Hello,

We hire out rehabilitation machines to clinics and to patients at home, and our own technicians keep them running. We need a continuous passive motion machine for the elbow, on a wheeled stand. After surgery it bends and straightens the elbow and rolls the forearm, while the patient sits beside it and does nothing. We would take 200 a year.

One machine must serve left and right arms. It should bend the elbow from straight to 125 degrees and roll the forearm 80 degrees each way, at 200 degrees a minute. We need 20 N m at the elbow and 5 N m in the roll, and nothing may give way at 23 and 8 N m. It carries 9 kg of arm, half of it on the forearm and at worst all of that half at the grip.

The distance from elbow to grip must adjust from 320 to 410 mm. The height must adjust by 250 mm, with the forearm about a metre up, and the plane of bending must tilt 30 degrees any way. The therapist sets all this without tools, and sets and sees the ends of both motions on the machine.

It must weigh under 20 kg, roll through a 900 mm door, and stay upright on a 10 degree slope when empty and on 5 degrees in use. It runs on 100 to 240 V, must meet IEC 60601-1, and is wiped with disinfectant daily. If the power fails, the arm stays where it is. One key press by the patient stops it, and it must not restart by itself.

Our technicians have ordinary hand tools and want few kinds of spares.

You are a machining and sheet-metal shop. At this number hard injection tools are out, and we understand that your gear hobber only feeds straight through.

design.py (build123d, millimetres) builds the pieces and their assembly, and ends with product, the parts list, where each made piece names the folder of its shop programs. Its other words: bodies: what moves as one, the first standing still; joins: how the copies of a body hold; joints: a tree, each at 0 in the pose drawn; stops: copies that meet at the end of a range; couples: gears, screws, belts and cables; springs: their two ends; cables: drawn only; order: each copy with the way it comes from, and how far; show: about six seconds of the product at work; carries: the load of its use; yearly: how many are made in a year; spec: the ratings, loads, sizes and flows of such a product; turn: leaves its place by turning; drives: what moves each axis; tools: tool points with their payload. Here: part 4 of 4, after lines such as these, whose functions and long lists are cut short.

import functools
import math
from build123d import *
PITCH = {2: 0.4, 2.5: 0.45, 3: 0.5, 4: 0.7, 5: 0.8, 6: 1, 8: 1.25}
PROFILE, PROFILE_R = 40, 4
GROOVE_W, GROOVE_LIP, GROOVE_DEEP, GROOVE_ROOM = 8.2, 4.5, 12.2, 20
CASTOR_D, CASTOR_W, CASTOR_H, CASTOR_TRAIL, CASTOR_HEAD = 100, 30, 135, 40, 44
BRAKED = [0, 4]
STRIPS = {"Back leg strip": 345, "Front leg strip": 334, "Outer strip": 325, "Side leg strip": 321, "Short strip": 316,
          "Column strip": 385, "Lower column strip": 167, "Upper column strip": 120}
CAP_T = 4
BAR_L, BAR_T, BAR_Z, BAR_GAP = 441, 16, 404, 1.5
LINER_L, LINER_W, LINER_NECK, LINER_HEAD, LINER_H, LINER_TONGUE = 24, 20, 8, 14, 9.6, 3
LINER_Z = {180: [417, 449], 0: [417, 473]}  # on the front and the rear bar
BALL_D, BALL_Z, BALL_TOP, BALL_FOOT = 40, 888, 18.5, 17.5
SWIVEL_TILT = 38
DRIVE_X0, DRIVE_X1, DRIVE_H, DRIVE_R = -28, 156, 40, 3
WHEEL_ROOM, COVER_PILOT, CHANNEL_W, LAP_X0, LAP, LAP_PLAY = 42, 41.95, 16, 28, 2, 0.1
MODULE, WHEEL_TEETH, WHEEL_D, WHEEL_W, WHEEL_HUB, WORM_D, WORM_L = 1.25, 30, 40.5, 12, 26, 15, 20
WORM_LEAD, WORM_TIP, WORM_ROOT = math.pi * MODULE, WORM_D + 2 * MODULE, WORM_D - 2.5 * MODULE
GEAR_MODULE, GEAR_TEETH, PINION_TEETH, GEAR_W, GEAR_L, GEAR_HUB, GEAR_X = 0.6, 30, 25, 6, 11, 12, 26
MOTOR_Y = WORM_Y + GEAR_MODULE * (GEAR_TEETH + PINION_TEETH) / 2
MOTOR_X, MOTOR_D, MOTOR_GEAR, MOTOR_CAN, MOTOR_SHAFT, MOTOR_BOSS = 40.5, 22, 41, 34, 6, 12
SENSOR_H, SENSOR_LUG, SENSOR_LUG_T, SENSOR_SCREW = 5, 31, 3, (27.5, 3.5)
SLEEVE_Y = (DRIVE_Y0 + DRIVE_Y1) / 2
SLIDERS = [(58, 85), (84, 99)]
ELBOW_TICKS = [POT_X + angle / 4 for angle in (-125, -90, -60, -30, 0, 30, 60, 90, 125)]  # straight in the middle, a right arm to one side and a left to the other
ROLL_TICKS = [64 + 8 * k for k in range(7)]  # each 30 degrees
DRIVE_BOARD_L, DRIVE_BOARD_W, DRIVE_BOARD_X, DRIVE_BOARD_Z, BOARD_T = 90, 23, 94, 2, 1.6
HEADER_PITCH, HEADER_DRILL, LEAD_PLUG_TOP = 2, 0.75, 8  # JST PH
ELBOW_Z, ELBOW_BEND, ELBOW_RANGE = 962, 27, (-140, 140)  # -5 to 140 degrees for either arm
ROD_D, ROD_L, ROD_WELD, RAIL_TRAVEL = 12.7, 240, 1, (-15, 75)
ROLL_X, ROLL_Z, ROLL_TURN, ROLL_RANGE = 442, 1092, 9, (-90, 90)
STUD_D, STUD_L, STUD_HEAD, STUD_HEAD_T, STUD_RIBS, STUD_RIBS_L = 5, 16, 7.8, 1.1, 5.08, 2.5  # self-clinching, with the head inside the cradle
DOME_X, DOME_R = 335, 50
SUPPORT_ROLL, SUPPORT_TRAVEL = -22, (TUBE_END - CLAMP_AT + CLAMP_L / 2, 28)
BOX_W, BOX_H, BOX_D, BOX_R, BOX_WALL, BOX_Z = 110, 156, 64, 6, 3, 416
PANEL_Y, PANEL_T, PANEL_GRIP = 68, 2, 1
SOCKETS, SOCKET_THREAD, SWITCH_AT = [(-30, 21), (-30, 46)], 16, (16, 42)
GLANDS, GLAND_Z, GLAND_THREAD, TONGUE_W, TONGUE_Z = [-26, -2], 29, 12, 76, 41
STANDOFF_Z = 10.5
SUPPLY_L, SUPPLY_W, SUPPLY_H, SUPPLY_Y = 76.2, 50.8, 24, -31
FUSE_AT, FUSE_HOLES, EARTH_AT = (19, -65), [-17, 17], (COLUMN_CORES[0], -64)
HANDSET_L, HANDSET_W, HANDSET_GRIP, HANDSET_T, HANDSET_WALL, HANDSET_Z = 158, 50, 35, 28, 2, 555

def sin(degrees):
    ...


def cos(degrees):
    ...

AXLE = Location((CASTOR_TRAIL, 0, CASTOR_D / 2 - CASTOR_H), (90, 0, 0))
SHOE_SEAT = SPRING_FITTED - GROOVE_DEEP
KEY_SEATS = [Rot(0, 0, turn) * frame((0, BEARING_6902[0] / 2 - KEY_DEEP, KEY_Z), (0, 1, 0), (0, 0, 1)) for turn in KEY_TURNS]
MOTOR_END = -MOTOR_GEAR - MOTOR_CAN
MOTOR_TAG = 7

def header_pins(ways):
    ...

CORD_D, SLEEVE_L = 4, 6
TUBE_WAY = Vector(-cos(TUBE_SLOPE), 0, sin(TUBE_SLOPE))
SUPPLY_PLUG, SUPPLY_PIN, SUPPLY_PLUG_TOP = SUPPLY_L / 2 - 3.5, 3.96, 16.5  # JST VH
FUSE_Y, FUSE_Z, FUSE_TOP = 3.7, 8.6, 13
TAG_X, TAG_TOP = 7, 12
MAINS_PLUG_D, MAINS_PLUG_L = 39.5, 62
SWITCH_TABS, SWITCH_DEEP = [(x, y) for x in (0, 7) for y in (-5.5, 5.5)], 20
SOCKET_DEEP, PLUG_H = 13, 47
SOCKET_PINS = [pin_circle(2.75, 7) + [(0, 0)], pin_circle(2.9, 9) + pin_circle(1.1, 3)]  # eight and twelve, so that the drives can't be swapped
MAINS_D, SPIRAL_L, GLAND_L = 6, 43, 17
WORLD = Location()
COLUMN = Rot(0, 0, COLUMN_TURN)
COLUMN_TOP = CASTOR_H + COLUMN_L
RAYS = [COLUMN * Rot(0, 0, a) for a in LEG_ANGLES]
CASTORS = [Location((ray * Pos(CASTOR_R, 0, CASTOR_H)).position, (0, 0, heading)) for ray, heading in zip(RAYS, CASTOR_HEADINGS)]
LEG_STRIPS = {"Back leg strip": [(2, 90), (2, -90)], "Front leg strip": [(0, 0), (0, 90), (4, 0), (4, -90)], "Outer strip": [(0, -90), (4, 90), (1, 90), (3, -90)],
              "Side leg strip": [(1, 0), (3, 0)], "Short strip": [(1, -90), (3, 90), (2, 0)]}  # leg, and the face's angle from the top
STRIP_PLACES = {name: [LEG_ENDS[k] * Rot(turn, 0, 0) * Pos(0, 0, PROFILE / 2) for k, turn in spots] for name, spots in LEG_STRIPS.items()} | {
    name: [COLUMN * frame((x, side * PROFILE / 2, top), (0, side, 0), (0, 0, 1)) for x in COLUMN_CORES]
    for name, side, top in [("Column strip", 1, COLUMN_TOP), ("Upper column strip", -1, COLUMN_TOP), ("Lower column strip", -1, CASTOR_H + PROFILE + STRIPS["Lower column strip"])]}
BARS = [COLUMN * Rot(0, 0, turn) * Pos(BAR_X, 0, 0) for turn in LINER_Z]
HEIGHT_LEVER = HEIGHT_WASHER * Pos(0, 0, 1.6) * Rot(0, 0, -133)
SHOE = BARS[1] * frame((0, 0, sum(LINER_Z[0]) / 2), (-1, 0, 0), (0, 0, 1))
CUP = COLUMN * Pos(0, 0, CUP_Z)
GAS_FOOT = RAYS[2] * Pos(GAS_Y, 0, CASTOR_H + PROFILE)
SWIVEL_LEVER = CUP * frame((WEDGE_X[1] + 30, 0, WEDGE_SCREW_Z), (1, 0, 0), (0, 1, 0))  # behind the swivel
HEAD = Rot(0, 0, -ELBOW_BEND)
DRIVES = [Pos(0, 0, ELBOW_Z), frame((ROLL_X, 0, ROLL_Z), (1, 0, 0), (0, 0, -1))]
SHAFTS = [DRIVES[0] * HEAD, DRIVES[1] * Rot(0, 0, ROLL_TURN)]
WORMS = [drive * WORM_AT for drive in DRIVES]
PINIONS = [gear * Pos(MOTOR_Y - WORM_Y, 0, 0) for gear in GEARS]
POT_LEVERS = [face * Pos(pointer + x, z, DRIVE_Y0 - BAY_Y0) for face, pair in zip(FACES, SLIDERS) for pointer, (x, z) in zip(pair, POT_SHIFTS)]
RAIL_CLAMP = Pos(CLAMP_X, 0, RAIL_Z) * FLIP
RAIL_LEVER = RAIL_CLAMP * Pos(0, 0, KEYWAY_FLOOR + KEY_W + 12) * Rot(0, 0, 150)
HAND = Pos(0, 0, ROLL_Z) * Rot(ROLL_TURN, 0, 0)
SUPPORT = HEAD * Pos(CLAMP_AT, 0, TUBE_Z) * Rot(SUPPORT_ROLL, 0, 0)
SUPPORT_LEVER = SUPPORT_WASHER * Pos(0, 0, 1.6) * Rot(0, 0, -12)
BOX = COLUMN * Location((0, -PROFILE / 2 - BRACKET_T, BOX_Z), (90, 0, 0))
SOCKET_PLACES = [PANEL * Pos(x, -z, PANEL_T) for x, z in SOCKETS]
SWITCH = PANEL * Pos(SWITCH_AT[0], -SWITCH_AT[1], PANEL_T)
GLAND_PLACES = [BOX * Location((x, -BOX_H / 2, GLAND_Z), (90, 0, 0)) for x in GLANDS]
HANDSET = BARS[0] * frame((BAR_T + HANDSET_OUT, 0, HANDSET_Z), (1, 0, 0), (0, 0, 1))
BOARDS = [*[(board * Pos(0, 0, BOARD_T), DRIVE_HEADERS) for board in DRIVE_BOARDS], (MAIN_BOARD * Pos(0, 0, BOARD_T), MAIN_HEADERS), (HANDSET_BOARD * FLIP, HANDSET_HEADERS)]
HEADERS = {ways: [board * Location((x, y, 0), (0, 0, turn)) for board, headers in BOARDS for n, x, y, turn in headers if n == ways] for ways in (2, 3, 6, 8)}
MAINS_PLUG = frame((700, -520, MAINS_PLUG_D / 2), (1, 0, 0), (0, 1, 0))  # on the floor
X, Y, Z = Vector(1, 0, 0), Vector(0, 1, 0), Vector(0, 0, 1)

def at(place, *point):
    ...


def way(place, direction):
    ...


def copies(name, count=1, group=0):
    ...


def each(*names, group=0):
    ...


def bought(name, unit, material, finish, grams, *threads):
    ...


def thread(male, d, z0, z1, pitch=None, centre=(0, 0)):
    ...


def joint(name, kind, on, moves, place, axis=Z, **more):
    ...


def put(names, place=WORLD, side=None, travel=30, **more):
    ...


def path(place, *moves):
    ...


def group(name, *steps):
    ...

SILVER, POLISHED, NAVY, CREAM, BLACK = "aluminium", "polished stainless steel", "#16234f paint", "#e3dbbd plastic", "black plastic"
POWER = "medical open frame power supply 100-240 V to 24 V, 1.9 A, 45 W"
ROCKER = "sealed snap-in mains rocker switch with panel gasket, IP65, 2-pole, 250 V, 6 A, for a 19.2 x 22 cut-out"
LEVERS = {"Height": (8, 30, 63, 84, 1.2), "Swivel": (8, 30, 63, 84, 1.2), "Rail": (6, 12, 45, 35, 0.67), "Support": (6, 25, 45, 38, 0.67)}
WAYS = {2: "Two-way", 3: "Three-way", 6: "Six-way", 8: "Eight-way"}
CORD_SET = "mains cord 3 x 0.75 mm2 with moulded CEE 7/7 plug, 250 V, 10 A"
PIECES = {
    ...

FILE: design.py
    **bought("Cradle stud", "heavy-duty self-clinching stud M5 x 16 with a 7.8 mm head and ribbed neck", "steel", "zinc steel", 2.5, thread(True, STUD_D, -STUD_RIBS_L, -STUD_L)),
    **{k: v for name, pins in zip(("Elbow", "Roll"), SOCKET_PINS) for kind in [f"M12 A, {len(pins)} pins, 30 V, 1.5 A"] for k, v in (
        bought(f"{name} socket", f"circular connector, panel socket with O-ring, IP67, {kind}", "brass, nickel plated", "nickel", 16, thread(True, SOCKET_THREAD, -10, 0, 1.5), thread(False, 12, -5, 4, 1))
        | bought(f"{name} plug", f"moulded cable plug {kind}, on a coiled cable", "PA6", BLACK, 14, thread(True, 12, -3, 4, 1))).items()},
    **bought("Socket nut", "brass locknut M16 x 1.5", "brass, nickel plated", "nickel", 2.8, thread(False, SOCKET_THREAD, 0, 3, 1.5)),
    **bought("Mains switch", ROCKER, "pa66", BLACK, 4.9),
    **bought("Switch rocker", ROCKER, "pa66", BLACK, 1.6),
    **bought("Handset gland", "nylon cable gland M12 x 1.5 for a 4 mm cable", "PA6", BLACK, 3.5, thread(True, GLAND_THREAD, -8, 0, 1.5)),
    **bought("Mains gland", "nylon cable gland M12 x 1.5 with spiral bend protector for a 6 mm cord", "PA6", BLACK, 5, thread(True, GLAND_THREAD, -8, 0, 1.5)),
    **bought("Gland nut", "nylon gland locknut M12 x 1.5", "PA6", BLACK, 0.8, thread(False, GLAND_THREAD, 0, 5, 1.5)),
    **bought("Supply board", POWER, "circuit board", "green circuit board", 20),
    **bought("Supply transformer", POWER, "ferrite and copper wire", "yellow tape", 45),
    **bought("Supply capacitor", POWER, "aluminium, sleeved", "black sleeve", 3),
    **bought("Supply header", POWER, "nylon", "white nylon", 0.6),
    **bought("Supply plug", "JST VH crimp connector VHR-3N, 250 V, 10 A", "pa66", "white nylon", 0.9),
    **bought("Fuse block", "2-pole fuse holder with spring clips for 5 x 20 fuses, 250 V, 6.3 A", "pa66", BLACK, 9),
    **bought("Fuse", "fuse 5 x 20, T 1 A, 250 V", "glass", "nickel", 0.9),
    **bought("Earth tag", "angled crimp ring terminal M4 for 0.75 mm2", "copper, tinned", "tin", 0.64),
    **bought("Earth lock washer", "toothed lock washer DIN 6798 A 4.3", "spring steel", "zinc steel", 0.1),
    **bought("Earth nut", "earthing T-slot nut, slot 8, M4, with teeth that cut through the anodising", "mild steel", "zinc steel", 14.7, thread(False, 4, 1.2, -6.4)),
    **bought("Mains plug", CORD_SET, "pvc", BLACK, 133),
    **bought("Mains pin", CORD_SET, "brass, nickel plated", "nickel", 3),
    **{k: v for ways, name in WAYS.items() for k, v in (bought(f"{name} header", f"JST PH board connector B{ways}B-PH-K, 2 A", "pa66", "white nylon", 0.1 * ways)
                                                        | bought(f"{name} plug", f"JST PH keyed crimp connector PHR-{ways}, 2 A", "pa66", "white nylon", 0.1 * ways)).items()},
    **bought("Display", "graphic LCD module 33 x 27, I2C, 5 V", "glass", "#46452f plastic", 7),
    **bought("Key switch", "five-way navigation switch 7.5 x 7.5, 12 V, 50 mA", "pa66", BLACK, 0.3),
    **bought("Handset sleeve", "strain relief sleeve for a 7 mm hole, cord 4 mm", "rubber", "black rubber", 0.9),
}

AXES = ["elbow", "roll"]


def rings(name, n):
    return [f"{name} bearing inner-{n}", f"{name} bearing outer-{n}"]


def connectors(board, part):
    """The headers of one of the boards, or the plugs in them."""
    sizes = [header[0] for _, headers in BOARDS[:board + 1] for header in headers]
    return [f"{WAYS[ways]} {part}-{sizes[:n + 1].count(ways)}" for n, ways in enumerate(sizes)][-len(BOARDS[board][1]):]


def drive_case(k):
    return [*connectors(k, "header"), *connectors(k, "plug"), *each("Drive housing", "Drive cover", "Bearing plug", "Gear motor", "Motor mount", "Angle sensor", "Grease dam", "Sensor screw", "Drive board", "Cable sleeve", group=k),
            *[c for name in ("Pad screw", "Output bearing outer", "Bearing shim", "Worm bearing outer", "Mount screw", "Slide pot") for c in copies(name, 2, k)],
            *[c for name in ("Cover screw", "Motor screw", "Pot screw") for c in copies(name, 4, k)], f"{AXES[k].title()} scale-1", *copies("Scale screw", 3, k)]


def drive_output(k):
    return [f"{AXES[k].title()} shaft-1", *each("Worm wheel", "Sensor rotor", group=k), *copies("Parallel key", 2, k), *copies("Output bearing inner", 2, k)]

def drive_bodies(k):
    low, high = copies("Pot lever", 2, k)
    return {f"{AXES[k]} worm": [*each("Worm", "Spur gear", "Gear set screw", group=k), *copies("Worm bearing inner", 2, k)],
            f"{AXES[k]} rotor": each("Motor shaft", "Pinion", "Pinion set screw", group=k),
            f"{AXES[k]} low limit": [low, f"Low slider-{k + 1}"], f"{AXES[k]} high limit": [high, f"High slider-{k + 1}"]}


def slider_ranges(k):
    (low, high), ticks = SLIDERS[k], (ELBOW_TICKS, ROLL_TICKS)[k]
    return [ticks[0] - low, high - low], [low - high, ticks[-1] - high]


def drive_joints(k, case):
    name = AXES[k]
    return [joint(f"{name} worm", "hinge", case, f"{name} worm", WORMS[k]), joint(f"{name} rotor", "hinge", case, f"{name} rotor", PINIONS[k]),
            *[joint(f"{name} {end} limit", "slide", case, f"{name} {end} limit", POT_LEVERS[2 * k + n], X, range=slider_ranges(k)[n], holds_by=each("Pot lever", "Slide pot", group=2 * k + n))
              for n, end in enumerate(("low", "high"))]]


def drive_joins(k):
    n, shaft = k + 1, f"{AXES[k].title()} shaft-1"
    return [*[[ring, shaft, "press"] for ring in copies("Output bearing inner", 2, k)], [f"Worm bearing inner-{2 * n}", f"Worm-{n}", "press"],
            *[[pot, f"Drive board-{n}", "solder"] for pot in copies("Slide pot", 2, k)],
            [f"Low slider-{n}", f"Pot lever-{2 * n - 1}", "glue"], [f"High slider-{n}", f"Pot lever-{2 * n}", "glue"],
            [f"Bearing plug-{n}", f"Drive housing-{n}", "glue"]]  # threadlocker, once the worm's end play is set


def drive_order(k):
    name, n, d = AXES[k], k + 1, DRIVES[k]
    return [group(f"{name} output", put(f"{name.title()} shaft-1"), *[put(key, SHAFTS[k] * seat, Z) for key, seat in zip(copies("Parallel key", 2, k), KEY_SEATS)], put(f"Worm wheel-{n}", d, Z, 50),
                  put(each("Angle sensor", "Sensor rotor", group=k), d, -Z, 100), put(rings("Output", 2 * n - 1), d, -Z, 100), put(rings("Output", 2 * n), d, Z, 40)),  # each bearing is pressed on by its inner ring
            group(f"{name} worm", put(f"Worm-{n}"), put(rings("Worm", 2 * n), d, -X)),
            group(f"{name} sliders", put(f"Drive board-{n}"), *[put(each("Slide pot", "Pot lever", group=2 * k + m), d, -Y) for m in (0, 1)], put(connectors(k, "header"), d, Y)),
            group(f"{name} motor", put(f"Motor mount-{n}"), put(each("Gear motor", "Motor shaft", group=k), d, X), put(copies("Motor screw", 4, k), d, -X),
                  put(f"Pinion-{n}", d, -X), put(f"Pinion set screw-{n}", d, Z)),
            group(f"{name} drive", put(f"Drive housing-{n}"), put(f"Bearing shim-{2 * n - 1}", d, Z, 40), put(rings("Worm", 2 * n - 1), d, -X, 55),
                  put(f"@{name} output", d, Z, 120), put(f"Grease dam-{n}", d, Z, 40), put(f"Sensor screw-{n}", d, Z, 40),
                  put(f"@{name} worm", d, -X, 70, lead=WORM_LEAD, at=at(WORMS[k])), put(f"Bearing plug-{n}", d, -X),
                  put(f"Spur gear-{n}", path=path(d, (GEAR_L + 1, 0, 0), (0, 0, 40))), put(f"Gear set screw-{n}", d, Z),
                  put(f"@{name} sliders", path=path(d, (0, 9.5, 0), (0, 0, 40))), put(copies("Pot screw", 4, k), d, -Y),
                  put(f"@{name} motor", path=path(d, (GEAR_W + 0.5, 0, 0), (0, 0, 40))), put(copies("Mount screw", 2, k), d, Z, 40), put(f"Cable sleeve-{n}", d, X),
                  *[put(plug, path=path(d, (0, 9, 0), (0, 0, 40))) for plug in connectors(k, "plug")],
                  put(f"Bearing shim-{2 * n}", d, Z), put(f"Drive cover-{n}", d, Z, 40), put(copies("Cover screw", 4, k) + copies("Pad screw", 2, k), d, Z),
                  put(f"{name.title()} scale-1", d, -Y), put(copies("Scale screw", 3, k), d, -Y), put(each("Low slider", "High slider", group=k), d, -Y))]


HANDSET_COPIES = [*each("Handset back", "Handset front", "Handset board", "Display", "Key switch", "Cross key", "Handset sleeve"), *copies("Handset screw", 5),
                  *connectors(3, "header"), *connectors(3, "plug")]
STRIP_HOSTS = {name: [["Front leg-1", "Side leg-1", "Back leg-1", "Side leg-2", "Front leg-2"][k] for k, _ in LEG_STRIPS[name]] if name in LEG_STRIPS else ["Column-1"] * 2 for name in STRIPS}

ORDER = [
    *[group(f"leg {k + 1}", put(leg), put(copies("Leg nut", 3, k), RAYS[k], X, 320)) for k, leg in enumerate(["Front leg-1", "Side leg-1", "Back leg-1", "Side leg-2", "Front leg-2"])],
    put("Star plate-1"), put("Column-1", side=Z), put(copies("Column screw", 2), side=-Z),
    *[put(f"@leg {k + 1}", RAYS[k], X, 180) for k in range(5)], put(copies("Leg screw", 10), side=-Z),
    *[put(each("Castor head", "Castor fork", "Castor wheel", group=k) + (copies("Castor pedal", 1, BRAKED.index(k)) if k in BRAKED else []), side=-Z) for k in range(5)],
    put("Gas spring nut-1", GAS_FOOT, X, 350), put("Earth nut-1", side=Z, travel=230), put(copies("Bracket nut", 2), side=Z, travel=170),
    *[put(f"{name}-{n + 1}", place, Z, 8) for name, places in STRIP_PLACES.items() for n, place in enumerate(places)],

    put("Box bracket-1", BOX, Z), put("Box back-1", BOX, Z), put(copies("Bracket washer", 2), BOX, Z), put(copies("Bracket screw", 2), BOX, Z, 60),
    put("Earth tag-1", BOX, Z), put("Earth lock washer-1", BOX, Z), put("Earth screw-1", BOX, Z, 40),
    group("main board", put("Main board-1"), put(connectors(2, "header"), BOX, Z)), put("@main board", BOX, Z),
    put(["Supply board-1", "Supply transformer-1", *copies("Supply capacitor", 4), *copies("Supply header", 2)], BOX, Z),
    put("Fuse block-1", BOX, Z), put(copies("Board screw", 10), BOX, Z, 40), put(copies("Fuse", 2), BOX, Z), put(connectors(2, "plug") + copies("Supply plug", 2), BOX, Z),
    group("panel", put("Socket panel-1"), put(each("Elbow socket", "Roll socket"), side=Z), put(copies("Socket nut", 2), side=-Z), put(each("Mains switch", "Switch rocker"), side=Z)),
    group("box frame", put("Box frame-1"), put(each("Handset gland", "Mains gland"), side=-Z), put(copies("Gland nut", 2), side=Z, travel=160), put("@panel", BOX, -Z, 60)),
    put("@box frame", BOX, Z, 60), put("Box front-1", BOX, Z, 50), put(copies("Box screw", 4), BOX, -Z, 100),

    *[group(name, put(f"Slide bar-{k + 1}"), put(copies("Liner nut", 2, k), side=-Z, travel=100), put(copies("Slide liner", 2, k), BARS[k], -X), put(copies("Liner screw", 2, k), BARS[k], -X),
            put(f"Bar cap-{2 * k + 1}", side=-Z), *[put(part, BARS[k], -X) for part in drag]) for k, (name, drag) in enumerate([("front bar", []), ("rear bar", each("Drag spring", "Drag shoe"))])],
    put("@front bar", side=Z, travel=170), put("@rear bar", side=Z, travel=170), put("Height nut-1", side=Z, travel=400),
    put("Column cap-1", side=Z, travel=300), put(copies("Cap screw", 2), side=Z),
    put("Pressure pad-1", BARS[0], -Y, 40), put("Height washer-1", HEIGHT_LEVER, Z), put(each("Height lever", "Height lever cap"), HEIGHT_LEVER, Z, 40),
    put("Bridge-1", side=Z, travel=40), *[put(f"Bridge screw-{k + 1}", bar, X, 40) for k, bar in enumerate(BARS)], put(["Bar cap-2", "Bar cap-4"], side=Z),
    put("Gas spring washer-1", side=Z), put(each("Gas spring rod", "Gas spring tube"), side=Z),  # the tube is then turned on its rod, up into the cup
    put("Swivel cup-1", side=Z), put(copies("Cup screw", 4), side=-Z, travel=40), put("Swivel wedge-1", side=Z, travel=35), put("Swivel spring-1", side=Z),
    group("piston", put("Swivel piston-1"), put("Ball seat-1", side=Z)), put("@piston", side=Z), put(each("Swivel lever", "Swivel lever cap"), SWIVEL_LEVER, Z, 50),

    *drive_order(0),
    group("inner rail", put("Rail flange-1"), put("Inner rail-1", side=-X)),
    group("rail", put("Outer rail-1"), put("Clamp boss-1", side=-Z), put("Rail key-1", path=path(WORLD, (0, 0, 6.5), (40, 0, 0))), put("@inner rail", side=X, travel=190),
          put("Rail guide-1", side=-X, travel=150), put("Guide screw-1", side=-X, travel=160), put("Rail block-1", side=-X, travel=40), put("Rail pin-1", side=Z)),
    group("support tube", put("Support hub-1"), put("Support tube-1", HEAD, TUBE_WAY), put("Stop pin-1", side=-Z)),
    group("elbow", put("@elbow drive"), put("Swivel ring-1", side=-Z, travel=40), put("Ball seat-2", side=-Z, travel=40), put("Ball-1", side=-Z, travel=45),
          put("Ball pin-1", HEAD, -Y, 70, aside={"Swivel ring-1": [0, 0, 30], "Ball seat-2": [0, 0, 30]}),
          put("@support tube", side=Z), put("Hub pin-1", HEAD, -Y, 50), put(copies("Block pin", 2), side=Z), put("@rail", side=Z), put(copies("Block screw", 4), side=Z, travel=40)),
    put("@elbow", side=Z, travel=40),

    *drive_order(1),
    group("carrier", put("Carrier-1"), put("Carrier hub-1", side=X)),
    group("roll", put("@roll drive"), put("@carrier", side=-X), put("Carrier pin-1", HAND, -Y),
          put("End knob-1", side=X), put("Knob screw-1", side=X)),
    put("@roll", side=X, travel=290), put(copies("Flange screw", 4), side=-X), put(each("Rail lever", "Rail lever cap"), side=-Z),
    group("forearm cradle", put("Forearm insert-1"), put(copies("Cradle stud", 2), HAND, Z), put("Forearm shell-1", HAND, Z), put("Forearm cradle-1", in_place="poured")),
    put("@forearm cradle", HAND, Z, 60), put(copies("Cradle washer", 2), HAND, -Z, 12), put(copies("Cradle spring washer", 2), HAND, -Z, 12), put(copies("Dome nut", 2), HAND, -Z, 12),
    group("upper-arm cradle", put("Upper-arm insert-1"), put(copies("Cradle stud", 2, 1), SUPPORT, Z), put("Upper-arm shell-1", SUPPORT, Z), put("Upper-arm cradle-1", in_place="poured")),
    group("support", put("Slide block-1"), put("Cradle plate-1", SUPPORT, Z), put(copies("Plate screw", 2), SUPPORT, Z), put("@upper-arm cradle", SUPPORT, Z),
          put(copies("Cradle washer", 2, 1), SUPPORT, -Z), put(copies("Cradle spring washer", 2, 1), SUPPORT, -Z), put(copies("Dome nut", 2, 1), SUPPORT, -Z),
          put("Support washer-1", SUPPORT, Y), put(each("Support lever", "Support lever cap"), SUPPORT, Y, 40)),
    put("@support", HEAD, -X, 190), put("Tube plug-1", HEAD, -X),

    put("Handset holder-1", HANDSET, Z), put(copies("Holder screw", 2), HANDSET, Z, 50),
    group("handset board", put("Handset board-1"), put(each("Display", "Key switch"), HANDSET, Z), put("Cross key-1", HANDSET, Z),
          put(connectors(3, "header"), HANDSET, -Z), put(connectors(3, "plug"), HANDSET, -Z)),
    group("handset", put("Handset back-1"), put("@handset board", HANDSET, Z), put("Handset sleeve-1", HANDSET, Z), put("Handset front-1", HANDSET, Z), put(copies("Handset screw", 5), HANDSET, -Z)),
    put("@handset", side=Z, travel=90), put(each("Elbow plug", "Roll plug"), side=Z), put(["Mains plug-1", *copies("Mains pin", 2)], side=Z),
]

COIL_R, MAINS_CORE, THIN_CORE = 5, 2.2, 1
CORE_COLOURS = ["red", "black", "orange", "grey", "white", "violet", "pink", "black"]  # the mains colours are kept for mains


def run(body, place, *points):
    """Points of a cable on one body: each a place and a heading."""
    return [[body, at(place, *point), way(place, heading)] for point, heading in points]


def coil(body, points, pitches):
    """Turns of a coiled cable along a curve. It hangs wider open at its upper end."""
    line, out, done, step = Edge.make_spline([Vector(p) for p in points]), [], 0, 0
    across = line.tangent_at(0).cross(Y).normalized()
    while done <= line.length:
        share = done / line.length
        along, pitch = line.tangent_at(share), pitches[0] + (pitches[1] - pitches[0]) * min(1.3 * share, 1)
        across = (across - along * across.dot(along)).normalized()
        spoke = across * cos(90 * step) + along.cross(across) * sin(90 * step)
        out += run(body, WORLD, (line.position_at(share) + spoke * COIL_R, along.cross(spoke) * COIL_R + along * (pitch / math.tau)))
        done, step = done + pitch / 4, step + 1
    return out


def cable(d, finish, *runs):
    return {"d": d, "finish": finish, "through": [point for points in runs for point in points]}


def cores(body, ways, header, starts):
    """Single cores, each from its start into its way of a plug."""
    return [cable(THIN_CORE, f"{colour} plastic", start, run(body, HEADERS[ways][header], ((x, 0, LEAD_PLUG_TOP), -Z), ((x, 0, LEAD_PLUG_TOP - 3), -Z)))
            for start, x, colour in zip(starts, header_pins(ways), CORE_COLOURS)]


def sheath_end(body, place, ways):
    return [run(body, place, ((1.3 * cos(360 * k / ways), 1.3 * sin(360 * k / ways), 0), Z)) for k in range(ways)]


def drive_wiring(k, body):
    drive, tag_x = DRIVES[k], MOTOR_X - MOTOR_END + 3
    motor = [run(body, drive, ((tag_x, MOTOR_Y - MOTOR_TAG + 0.25, 0), Y), ((124, MOTOR_Y - 2, -2), (1, 0, -0.35))), run(body, drive, ((tag_x + 1, MOTOR_Y + MOTOR_TAG, 0), X))]
    sensor = [run(body, drive, ((SENSOR_LUG - 3 + n, CHANNEL_W / 2 - 0.1, -10), Y), ((35, 14 - n, -10), X), ((105, 12 - n, -10), X), ((123, 4 - n, 4), (1, -1, 0.7))) for n in (-1.1, 0, 1.1)]
    return [*cores(body, 8, k, sheath_end(body, drive * Location((DRIVE_X1 - 9, SLEEVE_Y, 0), (0, -90, 0)), 8)), *cores(body, 2, k, motor), *cores(body, 3, k, sensor)]


def mains_wiring(side, colour):
    """One pole: gland, fuse, switch, supply."""
    fuse_y, tab_y, tab_z, pin_y = FUSE_AT[1] - side * FUSE_Y, PANEL_Y + PANEL_T - SWITCH_DEEP, SWITCH_AT[1] + side * 5.5, SUPPLY_Y - side * SUPPLY_PIN
    fuse_z, pin_z = STANDOFF_Z + FUSE_TOP, STANDOFF_Z + BOARD_T + 9.5
    runs = [[((GLANDS[1] + 1.1, GLAND_END, GLAND_Z + side * 1.2), Y), ((4, -57, 40 + side * 2), (0.6, 0, 1)), ((18, fuse_y + 3, 46 + side * 2), (1, -0.4, 0)), ((FUSE_AT[0] + 12, fuse_y, 33), -Z), ((FUSE_AT[0] + 12, fuse_y, fuse_z), -Z)],
            [((FUSE_AT[0] - 12, fuse_y, fuse_z), Z), ((FUSE_AT[0] - 12, fuse_y, 42), Z), ((9, -46, 54 + side * 2), Y), ((SWITCH_AT[0], 20, tab_z + 1), Y), ((SWITCH_AT[0], tab_y, tab_z), Y)],
            [((SWITCH_AT[0] + 7, tab_y, tab_z), -Y), ((SUPPLY_PLUG - 1, pin_y + 18, tab_z + 2), -Y), ((SUPPLY_PLUG, pin_y, pin_z + 7), -Z), ((SUPPLY_PLUG, pin_y, pin_z), -Z)]]
    return [cable(MAINS_CORE, f"{colour} plastic", run("stand", BOX, *points)) for points in runs]


GLAND_END = 8 - BOX_H / 2
HANDSET_TAIL = (-3, -9, 39)
CABLES = [
    cable(CORD_D, "black rubber", run("forearm", DRIVES[0], ((DRIVE_X1 - 9, SLEEVE_Y, 0), X), ((DRIVE_X1 + SLEEVE_L, SLEEVE_Y, 0), X), ((174, SLEEVE_Y, -13), -Z)),
          coil("forearm", [(173, -8, 922), (173, -15, 768), (169, -23, 632), (158, -27, 562), (128, -28, 538), (96, -32, 544)], (13, 4.5)),
          run("stand", WORLD, ((58, -38, 553), (-1, -0.25, 0))), run("stand", SOCKET_PLACES[0], ((0, 0, PLUG_H), -Z), ((0, 0, PLUG_H - 3), -Z))),
    cable(CORD_D, "black rubber", run("wrist", DRIVES[1], ((DRIVE_X1 - 9, SLEEVE_Y, 0), X), ((DRIVE_X1 + SLEEVE_L, SLEEVE_Y, 0), X)), run("wrist", WORLD, ((426, -8, 890), (-0.3, 0, -1))),
          coil("wrist", [(413, -8, 864), (367, -15, 778), (320, -25, 686), (266, -35, 612), (211, -44, 568), (143, -50, 543), (104, -52, 546)], (15, 7)),
          run("stand", WORLD, ((78, -51, 547), -X)), run("stand", SOCKET_PLACES[1], ((0, 0, PLUG_H), -Z), ((0, 0, PLUG_H - 3), -Z))),
    cable(CORD_D, "black rubber", run("carriage", HANDSET, ((HANDSET_L - 4, 0, 0), X), ((HANDSET_L + 14, 0, 0), X), ((HANDSET_L + 27, -13, 0), -Y), ((HANDSET_L + 14, -27, 0), (-1, -0.2, 0))),
          coil("carriage", [at(COLUMN, *p) for p in [(-77, -35, 705), (-77, -35, 600), (-76, -35, 480), (-75, -35, 380), (-73, -36, 318), (-52, -47, 281), (-30, -57, 296)]], (17, 4.5)),
          run("stand", GLAND_PLACES[0], ((0, 0, GLAND_L), -Z), ((0, 0, -8), -Z)), run("stand", BOX, ((-22, -46, 39), (0.4, 1, 0)), (HANDSET_TAIL, Y))),
    cable(MAINS_D, "black rubber", run("stand", GLAND_PLACES[1], ((0, 0, -8), Z), ((0, 0, SPIRAL_L), Z)),
          run("stand", WORLD, ((84, -33, 268), (1, -0.5, -0.5)), ((149, -65, 230), (1, -0.6, -1)), ((172, -85, 188), (0.5, -0.35, -1)), ((204, -100, 133), (0.7, -0.3, -1)), ((247, -115, 84), (1, -0.2, -0.9)),
              ((313, -122, 39), (1, -0.1, -0.5)), ((430, -135, 3), (1, -0.35, 0)), ((562, -193, 3), (1, -0.5, 0)), ((768, -294, 3), (1, -0.5, 0)), ((850, -420, 3), -Y)), run("stand", MAINS_PLUG, ((0, 0, MAINS_PLUG_L), -Z))),
    *mains_wiring(1, "brown"), *mains_wiring(-1, "blue"),
    cable(MAINS_CORE, "green-yellow plastic", run("stand", BOX, ((GLANDS[1] - 1.3, GLAND_END, GLAND_Z), Y), ((-8, -60, 25), (-1, 0, -1)), ((EARTH_AT[0] + TAG_X, EARTH_AT[1], TAG_TOP), -Z))),
    *cores("stand", 2, 2, [run("stand", BOX, *[((-SUPPLY_PLUG, SUPPLY_Y + s * SUPPLY_PIN, STANDOFF_Z + BOARD_T + z), Z) for z in (9.5, SUPPLY_PLUG_TOP)], ((-33, -13, 40 - 2 * s), (0.2, 1, 0))) for s in (1, -1)]),
    *cores("stand", 8, 2, [run("stand", SOCKET_PLACES[0], ((x, y, -SOCKET_DEEP), -Z), ((4 + x, y - 7, -SOCKET_DEEP - 13), (0.4, 0, -1))) for x, y in sorted(SOCKET_PINS[0])]),
    *cores("stand", 8, 3, [run("stand", SOCKET_PLACES[1], ((x, y, -SOCKET_DEEP), -Z)) for x, y in sorted(SOCKET_PINS[1][:8])]),
    *cores("stand", 6, 0, sheath_end("stand", BOX * Location(HANDSET_TAIL, (-90, 0, 0)), 6)),
    *cores("carriage", 6, 1, [start + run("carriage", HANDSET, ((137, -x, -10), -X))
                              for start, x in zip(sheath_end("carriage", HANDSET * Location((HANDSET_L - 4, 0, 0), (0, -90, 0)), 6), header_pins(6))]),
    *drive_wiring(0, "forearm"), *drive_wiring(1, "wrist"),
]

product = {
    "name": "Elbow continuous passive motion machine on a wheeled stand",
    "yearly": 200,
    "pieces": PIECES,
    "bodies": {
        "stand": ["Column-1"],
        **{f"fork {k + 1}": [f"Castor fork-{k + 1}", *(copies("Castor pedal", 1, BRAKED.index(k)) if k in BRAKED else [])] for k in range(5)},
        **{f"wheel {k + 1}": [f"Castor wheel-{k + 1}"] for k in range(5)},
        "rocker": ["Switch rocker-1"],
        "carriage": [*copies("Slide bar", 2), *copies("Bridge screw", 2), *copies("Holder screw", 2), *[c for name in ("Bar cap", "Slide liner", "Liner nut", "Liner screw", "Cup screw") for c in copies(name, 4)],
                     *each("Height nut", "Height washer", "Bridge", "Swivel cup", "Swivel ring", "Handset holder"), *HANDSET_COPIES,
                     *each("Pressure pad", "Drag shoe", "Drag spring", "Gas spring tube", "Swivel wedge", "Swivel spring", "Swivel piston"), *copies("Ball seat", 2)],  # shoe, wedge and piston slide a few tenths as they press
        "head": [*drive_output(0), *each("Ball", "Ball pin", "Support hub", "Hub pin", "Support tube", "Stop pin", "Tube plug")],
        "support": [*each("Slide block", "Support washer", "Cradle plate", "Upper-arm insert", "Upper-arm shell", "Upper-arm cradle"), *copies("Plate screw", 2),
                    *[c for name in ("Cradle stud", "Cradle washer", "Cradle spring washer", "Dome nut") for c in copies(name, 2, 1)]],
        "forearm": [*drive_case(0), *each("Rail block", "Rail pin", "Outer rail", "Clamp boss", "Rail key"), *copies("Block pin", 2), *copies("Block screw", 4)],
        "wrist": [*drive_case(1), *each("Inner rail", "Rail guide", "Guide screw", "Rail flange"), *copies("Flange screw", 4)],
        "hand": [*drive_output(1), *each("Carrier hub", "Carrier pin", "Carrier", "Forearm insert", "Forearm shell", "Forearm cradle", "End knob", "Knob screw"),
                 *[c for name in ("Cradle stud", "Cradle washer", "Cradle spring washer", "Dome nut") for c in copies(name, 2)]],
        **{f"{name.lower()} lever": each(f"{name} lever", f"{name} lever cap") for name in LEVERS},
        **drive_bodies(0), **drive_bodies(1),
    },
    "joins": [
        *[[f"{name}-{n + 1}", host, "snap"] for name, hosts in STRIP_HOSTS.items() for n, host in enumerate(hosts)],
        *[[f"Bar cap-{n + 1}", f"Slide bar-{n // 2 + 1}", "press"] for n in range(4)],
        ["Ball seat-1", "Swivel piston-1", "press"], ["Ball seat-2", "Swivel ring-1", "press"],
        *[[f"{pin} pin-1", f"{host}-1", "press"] for pin, hosts in [("Ball", ["Ball", "Elbow shaft"]), ("Hub", ["Support hub", "Elbow shaft"]),
                                                                    ("Carrier", ["Carrier hub", "Roll shaft"]), ("Stop", ["Support tube"]), ("Rail", ["Rail block", "Outer rail"])] for host in hosts],
        *[[pin, host, "press"] for pin in copies("Block pin", 2) for host in each("Rail block", "Drive cover")],
        ["Outer rail-1", "Rail block-1", "glue"],  # retaining compound
        *drive_joins(0), *drive_joins(1),
        ["Clamp boss-1", "Outer rail-1", "weld"], ["Rail flange-1", "Inner rail-1", "weld"], ["Carrier hub-1", "Carrier-1", "weld"], ["Support tube-1", "Support hub-1", "weld"],  # TIG
        ["Tube plug-1", "Support tube-1", "press"],
        *[[stud, f"{name} insert-1", "press"] for k, name in enumerate(("Forearm", "Upper-arm")) for stud in copies("Cradle stud", 2, k)],
        *[[f"{name} shell-1", f"{name} insert-1", "weld"] for name in ("Forearm", "Upper-arm")],  # stitched along both edges of the strip
        *[[f"{name} cradle-1", f"{name} {part}-1", "overmould"] for name in ("Forearm", "Upper-arm") for part in ("insert", "shell")],
        *[["Socket panel-1", wall, "glue"] for wall in each("Box back", "Box frame")],  # bedded in silicone all round, against spills
        ["Mains switch-1", "Socket panel-1", "snap"], *[[fuse, "Fuse block-1", "snap"] for fuse in copies("Fuse", 2)],
        ["Display-1", "Handset board-1", "solder"], ["Key switch-1", "Handset board-1", "solder"], ["Cross key-1", "Key switch-1", "glue"],
        *[[f"Supply plug-{n}", f"Supply header-{n}", "press"] for n in (1, 2)],  # these plugs and the next hold by their contacts and small latches
        *[join for n, board in enumerate([*copies("Drive board", 2), "Main board-1", "Handset board-1"]) for header, plug in zip(connectors(n, "header"), connectors(n, "plug"))
          for join in ([header, board, "solder"], [plug, header, "press"])],
        ["Handset back-1", "Handset holder-1", "rests"], ["Handset front-1", "Handset holder-1", "rests"],
    ],
    "joints": [
        joint("height", "slide", "stand", "carriage", CUP, range=[CASTOR_H + PROFILE + CAP_T - BAR_Z, COLUMN_TOP - LINER_Z[0][1] - LINER_L / 2], holds_by=["Height nut-1", "Column-1"], after={"height clamp": 90}),
        joint("height clamp", "screw", "carriage", "height lever", HEIGHT_LEVER, pitch=PITCH[8], range=[0, 90]),  # each lever's range is from tight to free; it can be screwed right out
        joint("swivel lock", "screw", "carriage", "swivel lever", SWIVEL_LEVER, pitch=PITCH[8], range=[0, 180]),  # with 50 N on the lever the seats press with 5 kN and hold 50 N m; eased, the spring leaves 15 N m
        joint("swivel", "ball", "carriage", "head", Pos(0, 0, BALL_Z), range={"tilt": [-SWIVEL_TILT, SWIVEL_TILT], "lean": [-SWIVEL_TILT, SWIVEL_TILT], "turn": [-180, 180]},
              holds_by=["Ball seat-1", "Ball-1"], after={"swivel lock": 180}),
        joint("elbow", "hinge", "head", "forearm", DRIVES[0], range=[end - ELBOW_BEND for end in ELBOW_RANGE]),  # the full bend needs the upper-arm support slid right out: level cradles meet at 122 degrees as set, at 104 with it right in
        joint("forearm length", "slide", "forearm", "wrist", RAIL_CLAMP, X, range=list(RAIL_TRAVEL), holds_by=["Rail key-1", "Inner rail-1"], after={"rail clamp": 90}),
        joint("rail clamp", "screw", "forearm", "rail lever", RAIL_LEVER, pitch=PITCH[6], range=[0, 90]),
        joint("roll", "hinge", "wrist", "hand", DRIVES[1], range=[end - ROLL_TURN for end in ROLL_RANGE]),
        joint("upper arm", "turn-slide", "head", "support", SUPPORT, X, range={"slide": list(SUPPORT_TRAVEL), "turn": [-10, 54]}, holds_by=["Slide block-1", "Support tube-1"], after={"support clamp": 90}),  # it turns further than is of use
        joint("support clamp", "screw", "support", "support lever", SUPPORT_LEVER, pitch=PITCH[6], range=[0, 90]),
        *drive_joints(0, "forearm"), *drive_joints(1, "wrist"),
        joint("mains", "hinge", "stand", "rocker", SWITCH * Pos(0, 0, 1), Y, range=[0, 20], holds_by=["Switch rocker-1", "Mains switch-1"]),
        *[joint(f"castor {k + 1}", "hinge", "stand", f"fork {k + 1}", place) for k, place in enumerate(CASTORS)],
        *[joint(f"wheel {k + 1}", "hinge", f"fork {k + 1}", f"wheel {k + 1}", place * AXLE) for k, place in enumerate(CASTORS)],
    ],
    "stops": [
        {"joint": "height", "at": CASTOR_H + PROFILE + CAP_T - BAR_Z, "between": ["Bar cap-1", "Side leg-2"]},
        {"joint": "height", "at": COLUMN_TOP - LINER_Z[0][1] - LINER_L / 2, "between": ["Slide liner-4", "Column cap-1"]},
        *[{"joint": "forearm length", "at": end, "between": [stop, "Rail key-1"]} for end, stop in zip(RAIL_TRAVEL, each("Inner rail", "Rail guide"))],
        *[{"joint": "upper arm.slide", "at": end, "between": ["Slide block-1", stop]} for end, stop in zip(SUPPORT_TRAVEL, ["Tube plug-1", "Stop pin-1"])],
        *[{"joint": f"{name} {end} limit", "at": slider_ranges(k)[n][m], "between": [f"Pot lever-{2 * k + n + 1}", f"{name.title()} scale-1"] if m == n else each("Low slider", "High slider", group=k)}
          for k, name in enumerate(AXES) for n, end in enumerate(("low", "high")) for m in (0, 1)],
    ],
    "springs": [{"copy": "Drag spring-1", "from": ["carriage", at(SHOE, 0, 0, -GROOVE_DEEP)], "to": ["carriage", at(SHOE, 0, 0, SHOE_SEAT)]}],
    "couples": [couple for k, (name, sense) in enumerate(zip(AXES, (1, -1))) for couple in (
        {"follows": f"{name} worm", "drive": name, "ratio": sense * WHEEL_TEETH, "between": each("Worm", "Worm wheel", group=k)},
        {"follows": f"{name} rotor", "drive": f"{name} worm", "ratio": -GEAR_TEETH / PINION_TEETH, "between": each("Pinion", "Spur gear", group=k)})],
    # 1.5 N m and 20 rpm through 1.2 x 30, at 0.95 x 0.45 efficiency: 23 N m at 200 degrees a minute. The worms lock themselves; the roll drive's current is limited.
    "drives": [{"joint": name, "by": each("Gear motor", "Motor shaft", group=k), "rated": rated, "peak": peak, "speed": 3.33} for k, (name, rated, peak) in enumerate([("elbow", 20, 23), ("roll", 5, 8)])],
    "tools": [{"on": "Forearm cradle-1", "at": [DOME_X, 0, ROLL_Z], "payload_kg": 4.5}],  # the grip; the forearm's half of the 9 kg really lies along the trough
    "carries": [{"on": ["Forearm cradle-1", "Upper-arm cradle-1"], "newtons": 90}],
    # Rails
    #   100-240 V, 0.5 A: plug, cord, two T 1 A fuses, two-pole switch, supply. Earth has its own screw, through the bracket into a toothed nut in the column.
    #   The leads are soldered and sleeved at fuse holder and switch. The box opens from behind, with the carriage raised.
    #   24 V, 1.9 A: supply to the main board (two cores). Relay K1 passes it on to both motor bridges.
    #   5 V, 0.5 A: converter U4 on the main board, for controller, sensors and handset.
    # Loads and inputs
    #   Elbow motor, limited to 0.5 A: bridge U2, cores 1 and 2 of the first coiled cable. Roll motor, limited to 0.18 A: bridge U3, second coiled cable.
    #   Angle sensor, low and high slider of each drive: three analogue inputs of U1, cores 5 to 7 of that drive's cable; 3 is 5 V, 4 and 8 are ground.
    #   The tracks give 0.4 to 4.6 V and each line is pulled down, so that a broken core or wiper reads out of range and stops the machine.
    #   Load reversal: a shunt under each bridge, to an analogue input. Another input reads the motors' rail, and finds a welded K1. No brakes and no fan.
    #   Handset, third coiled cable: 5 V, ground, I2C for the display, the key line and the start line.
    #   Stop: any key, a broken cable or the watchdog clears latch U7, and K1 drops and stays off without the controller.
    #   Only the start key sets the latch again, and only once the controller has let go of its run line.
    "cables": CABLES,
    "order": ORDER,
    "show": [
        {"move": {"height clamp": 90, "rail clamp": 90}, "seconds": 0.3}, {"move": {"height": 30, "forearm length": 25}, "seconds": 0.8}, {"move": {"height clamp": 0, "rail clamp": 0}, "seconds": 0.3},
        {"move": {"elbow": -32, "roll": 75}, "seconds": 1.2}, {"move": {"elbow": 85, "roll": -90}, "seconds": 2.5}, {"move": {"elbow": 0, "roll": 0}, "seconds": 1.5}],
    "spec": {"grams": 18000, "volts": 230, "watts": 33,  # the power is an estimate
             "loads": [{"joint": "elbow", "newton_metres": 23}, {"joint": "roll", "newton_metres": 8}, {"on": "Forearm insert-1", "newtons": 45, "way": [0, 0, -1]},
                       {"on": "Upper-arm insert-1", "newtons": 45, "way": [0, 0, -1]}]},
}
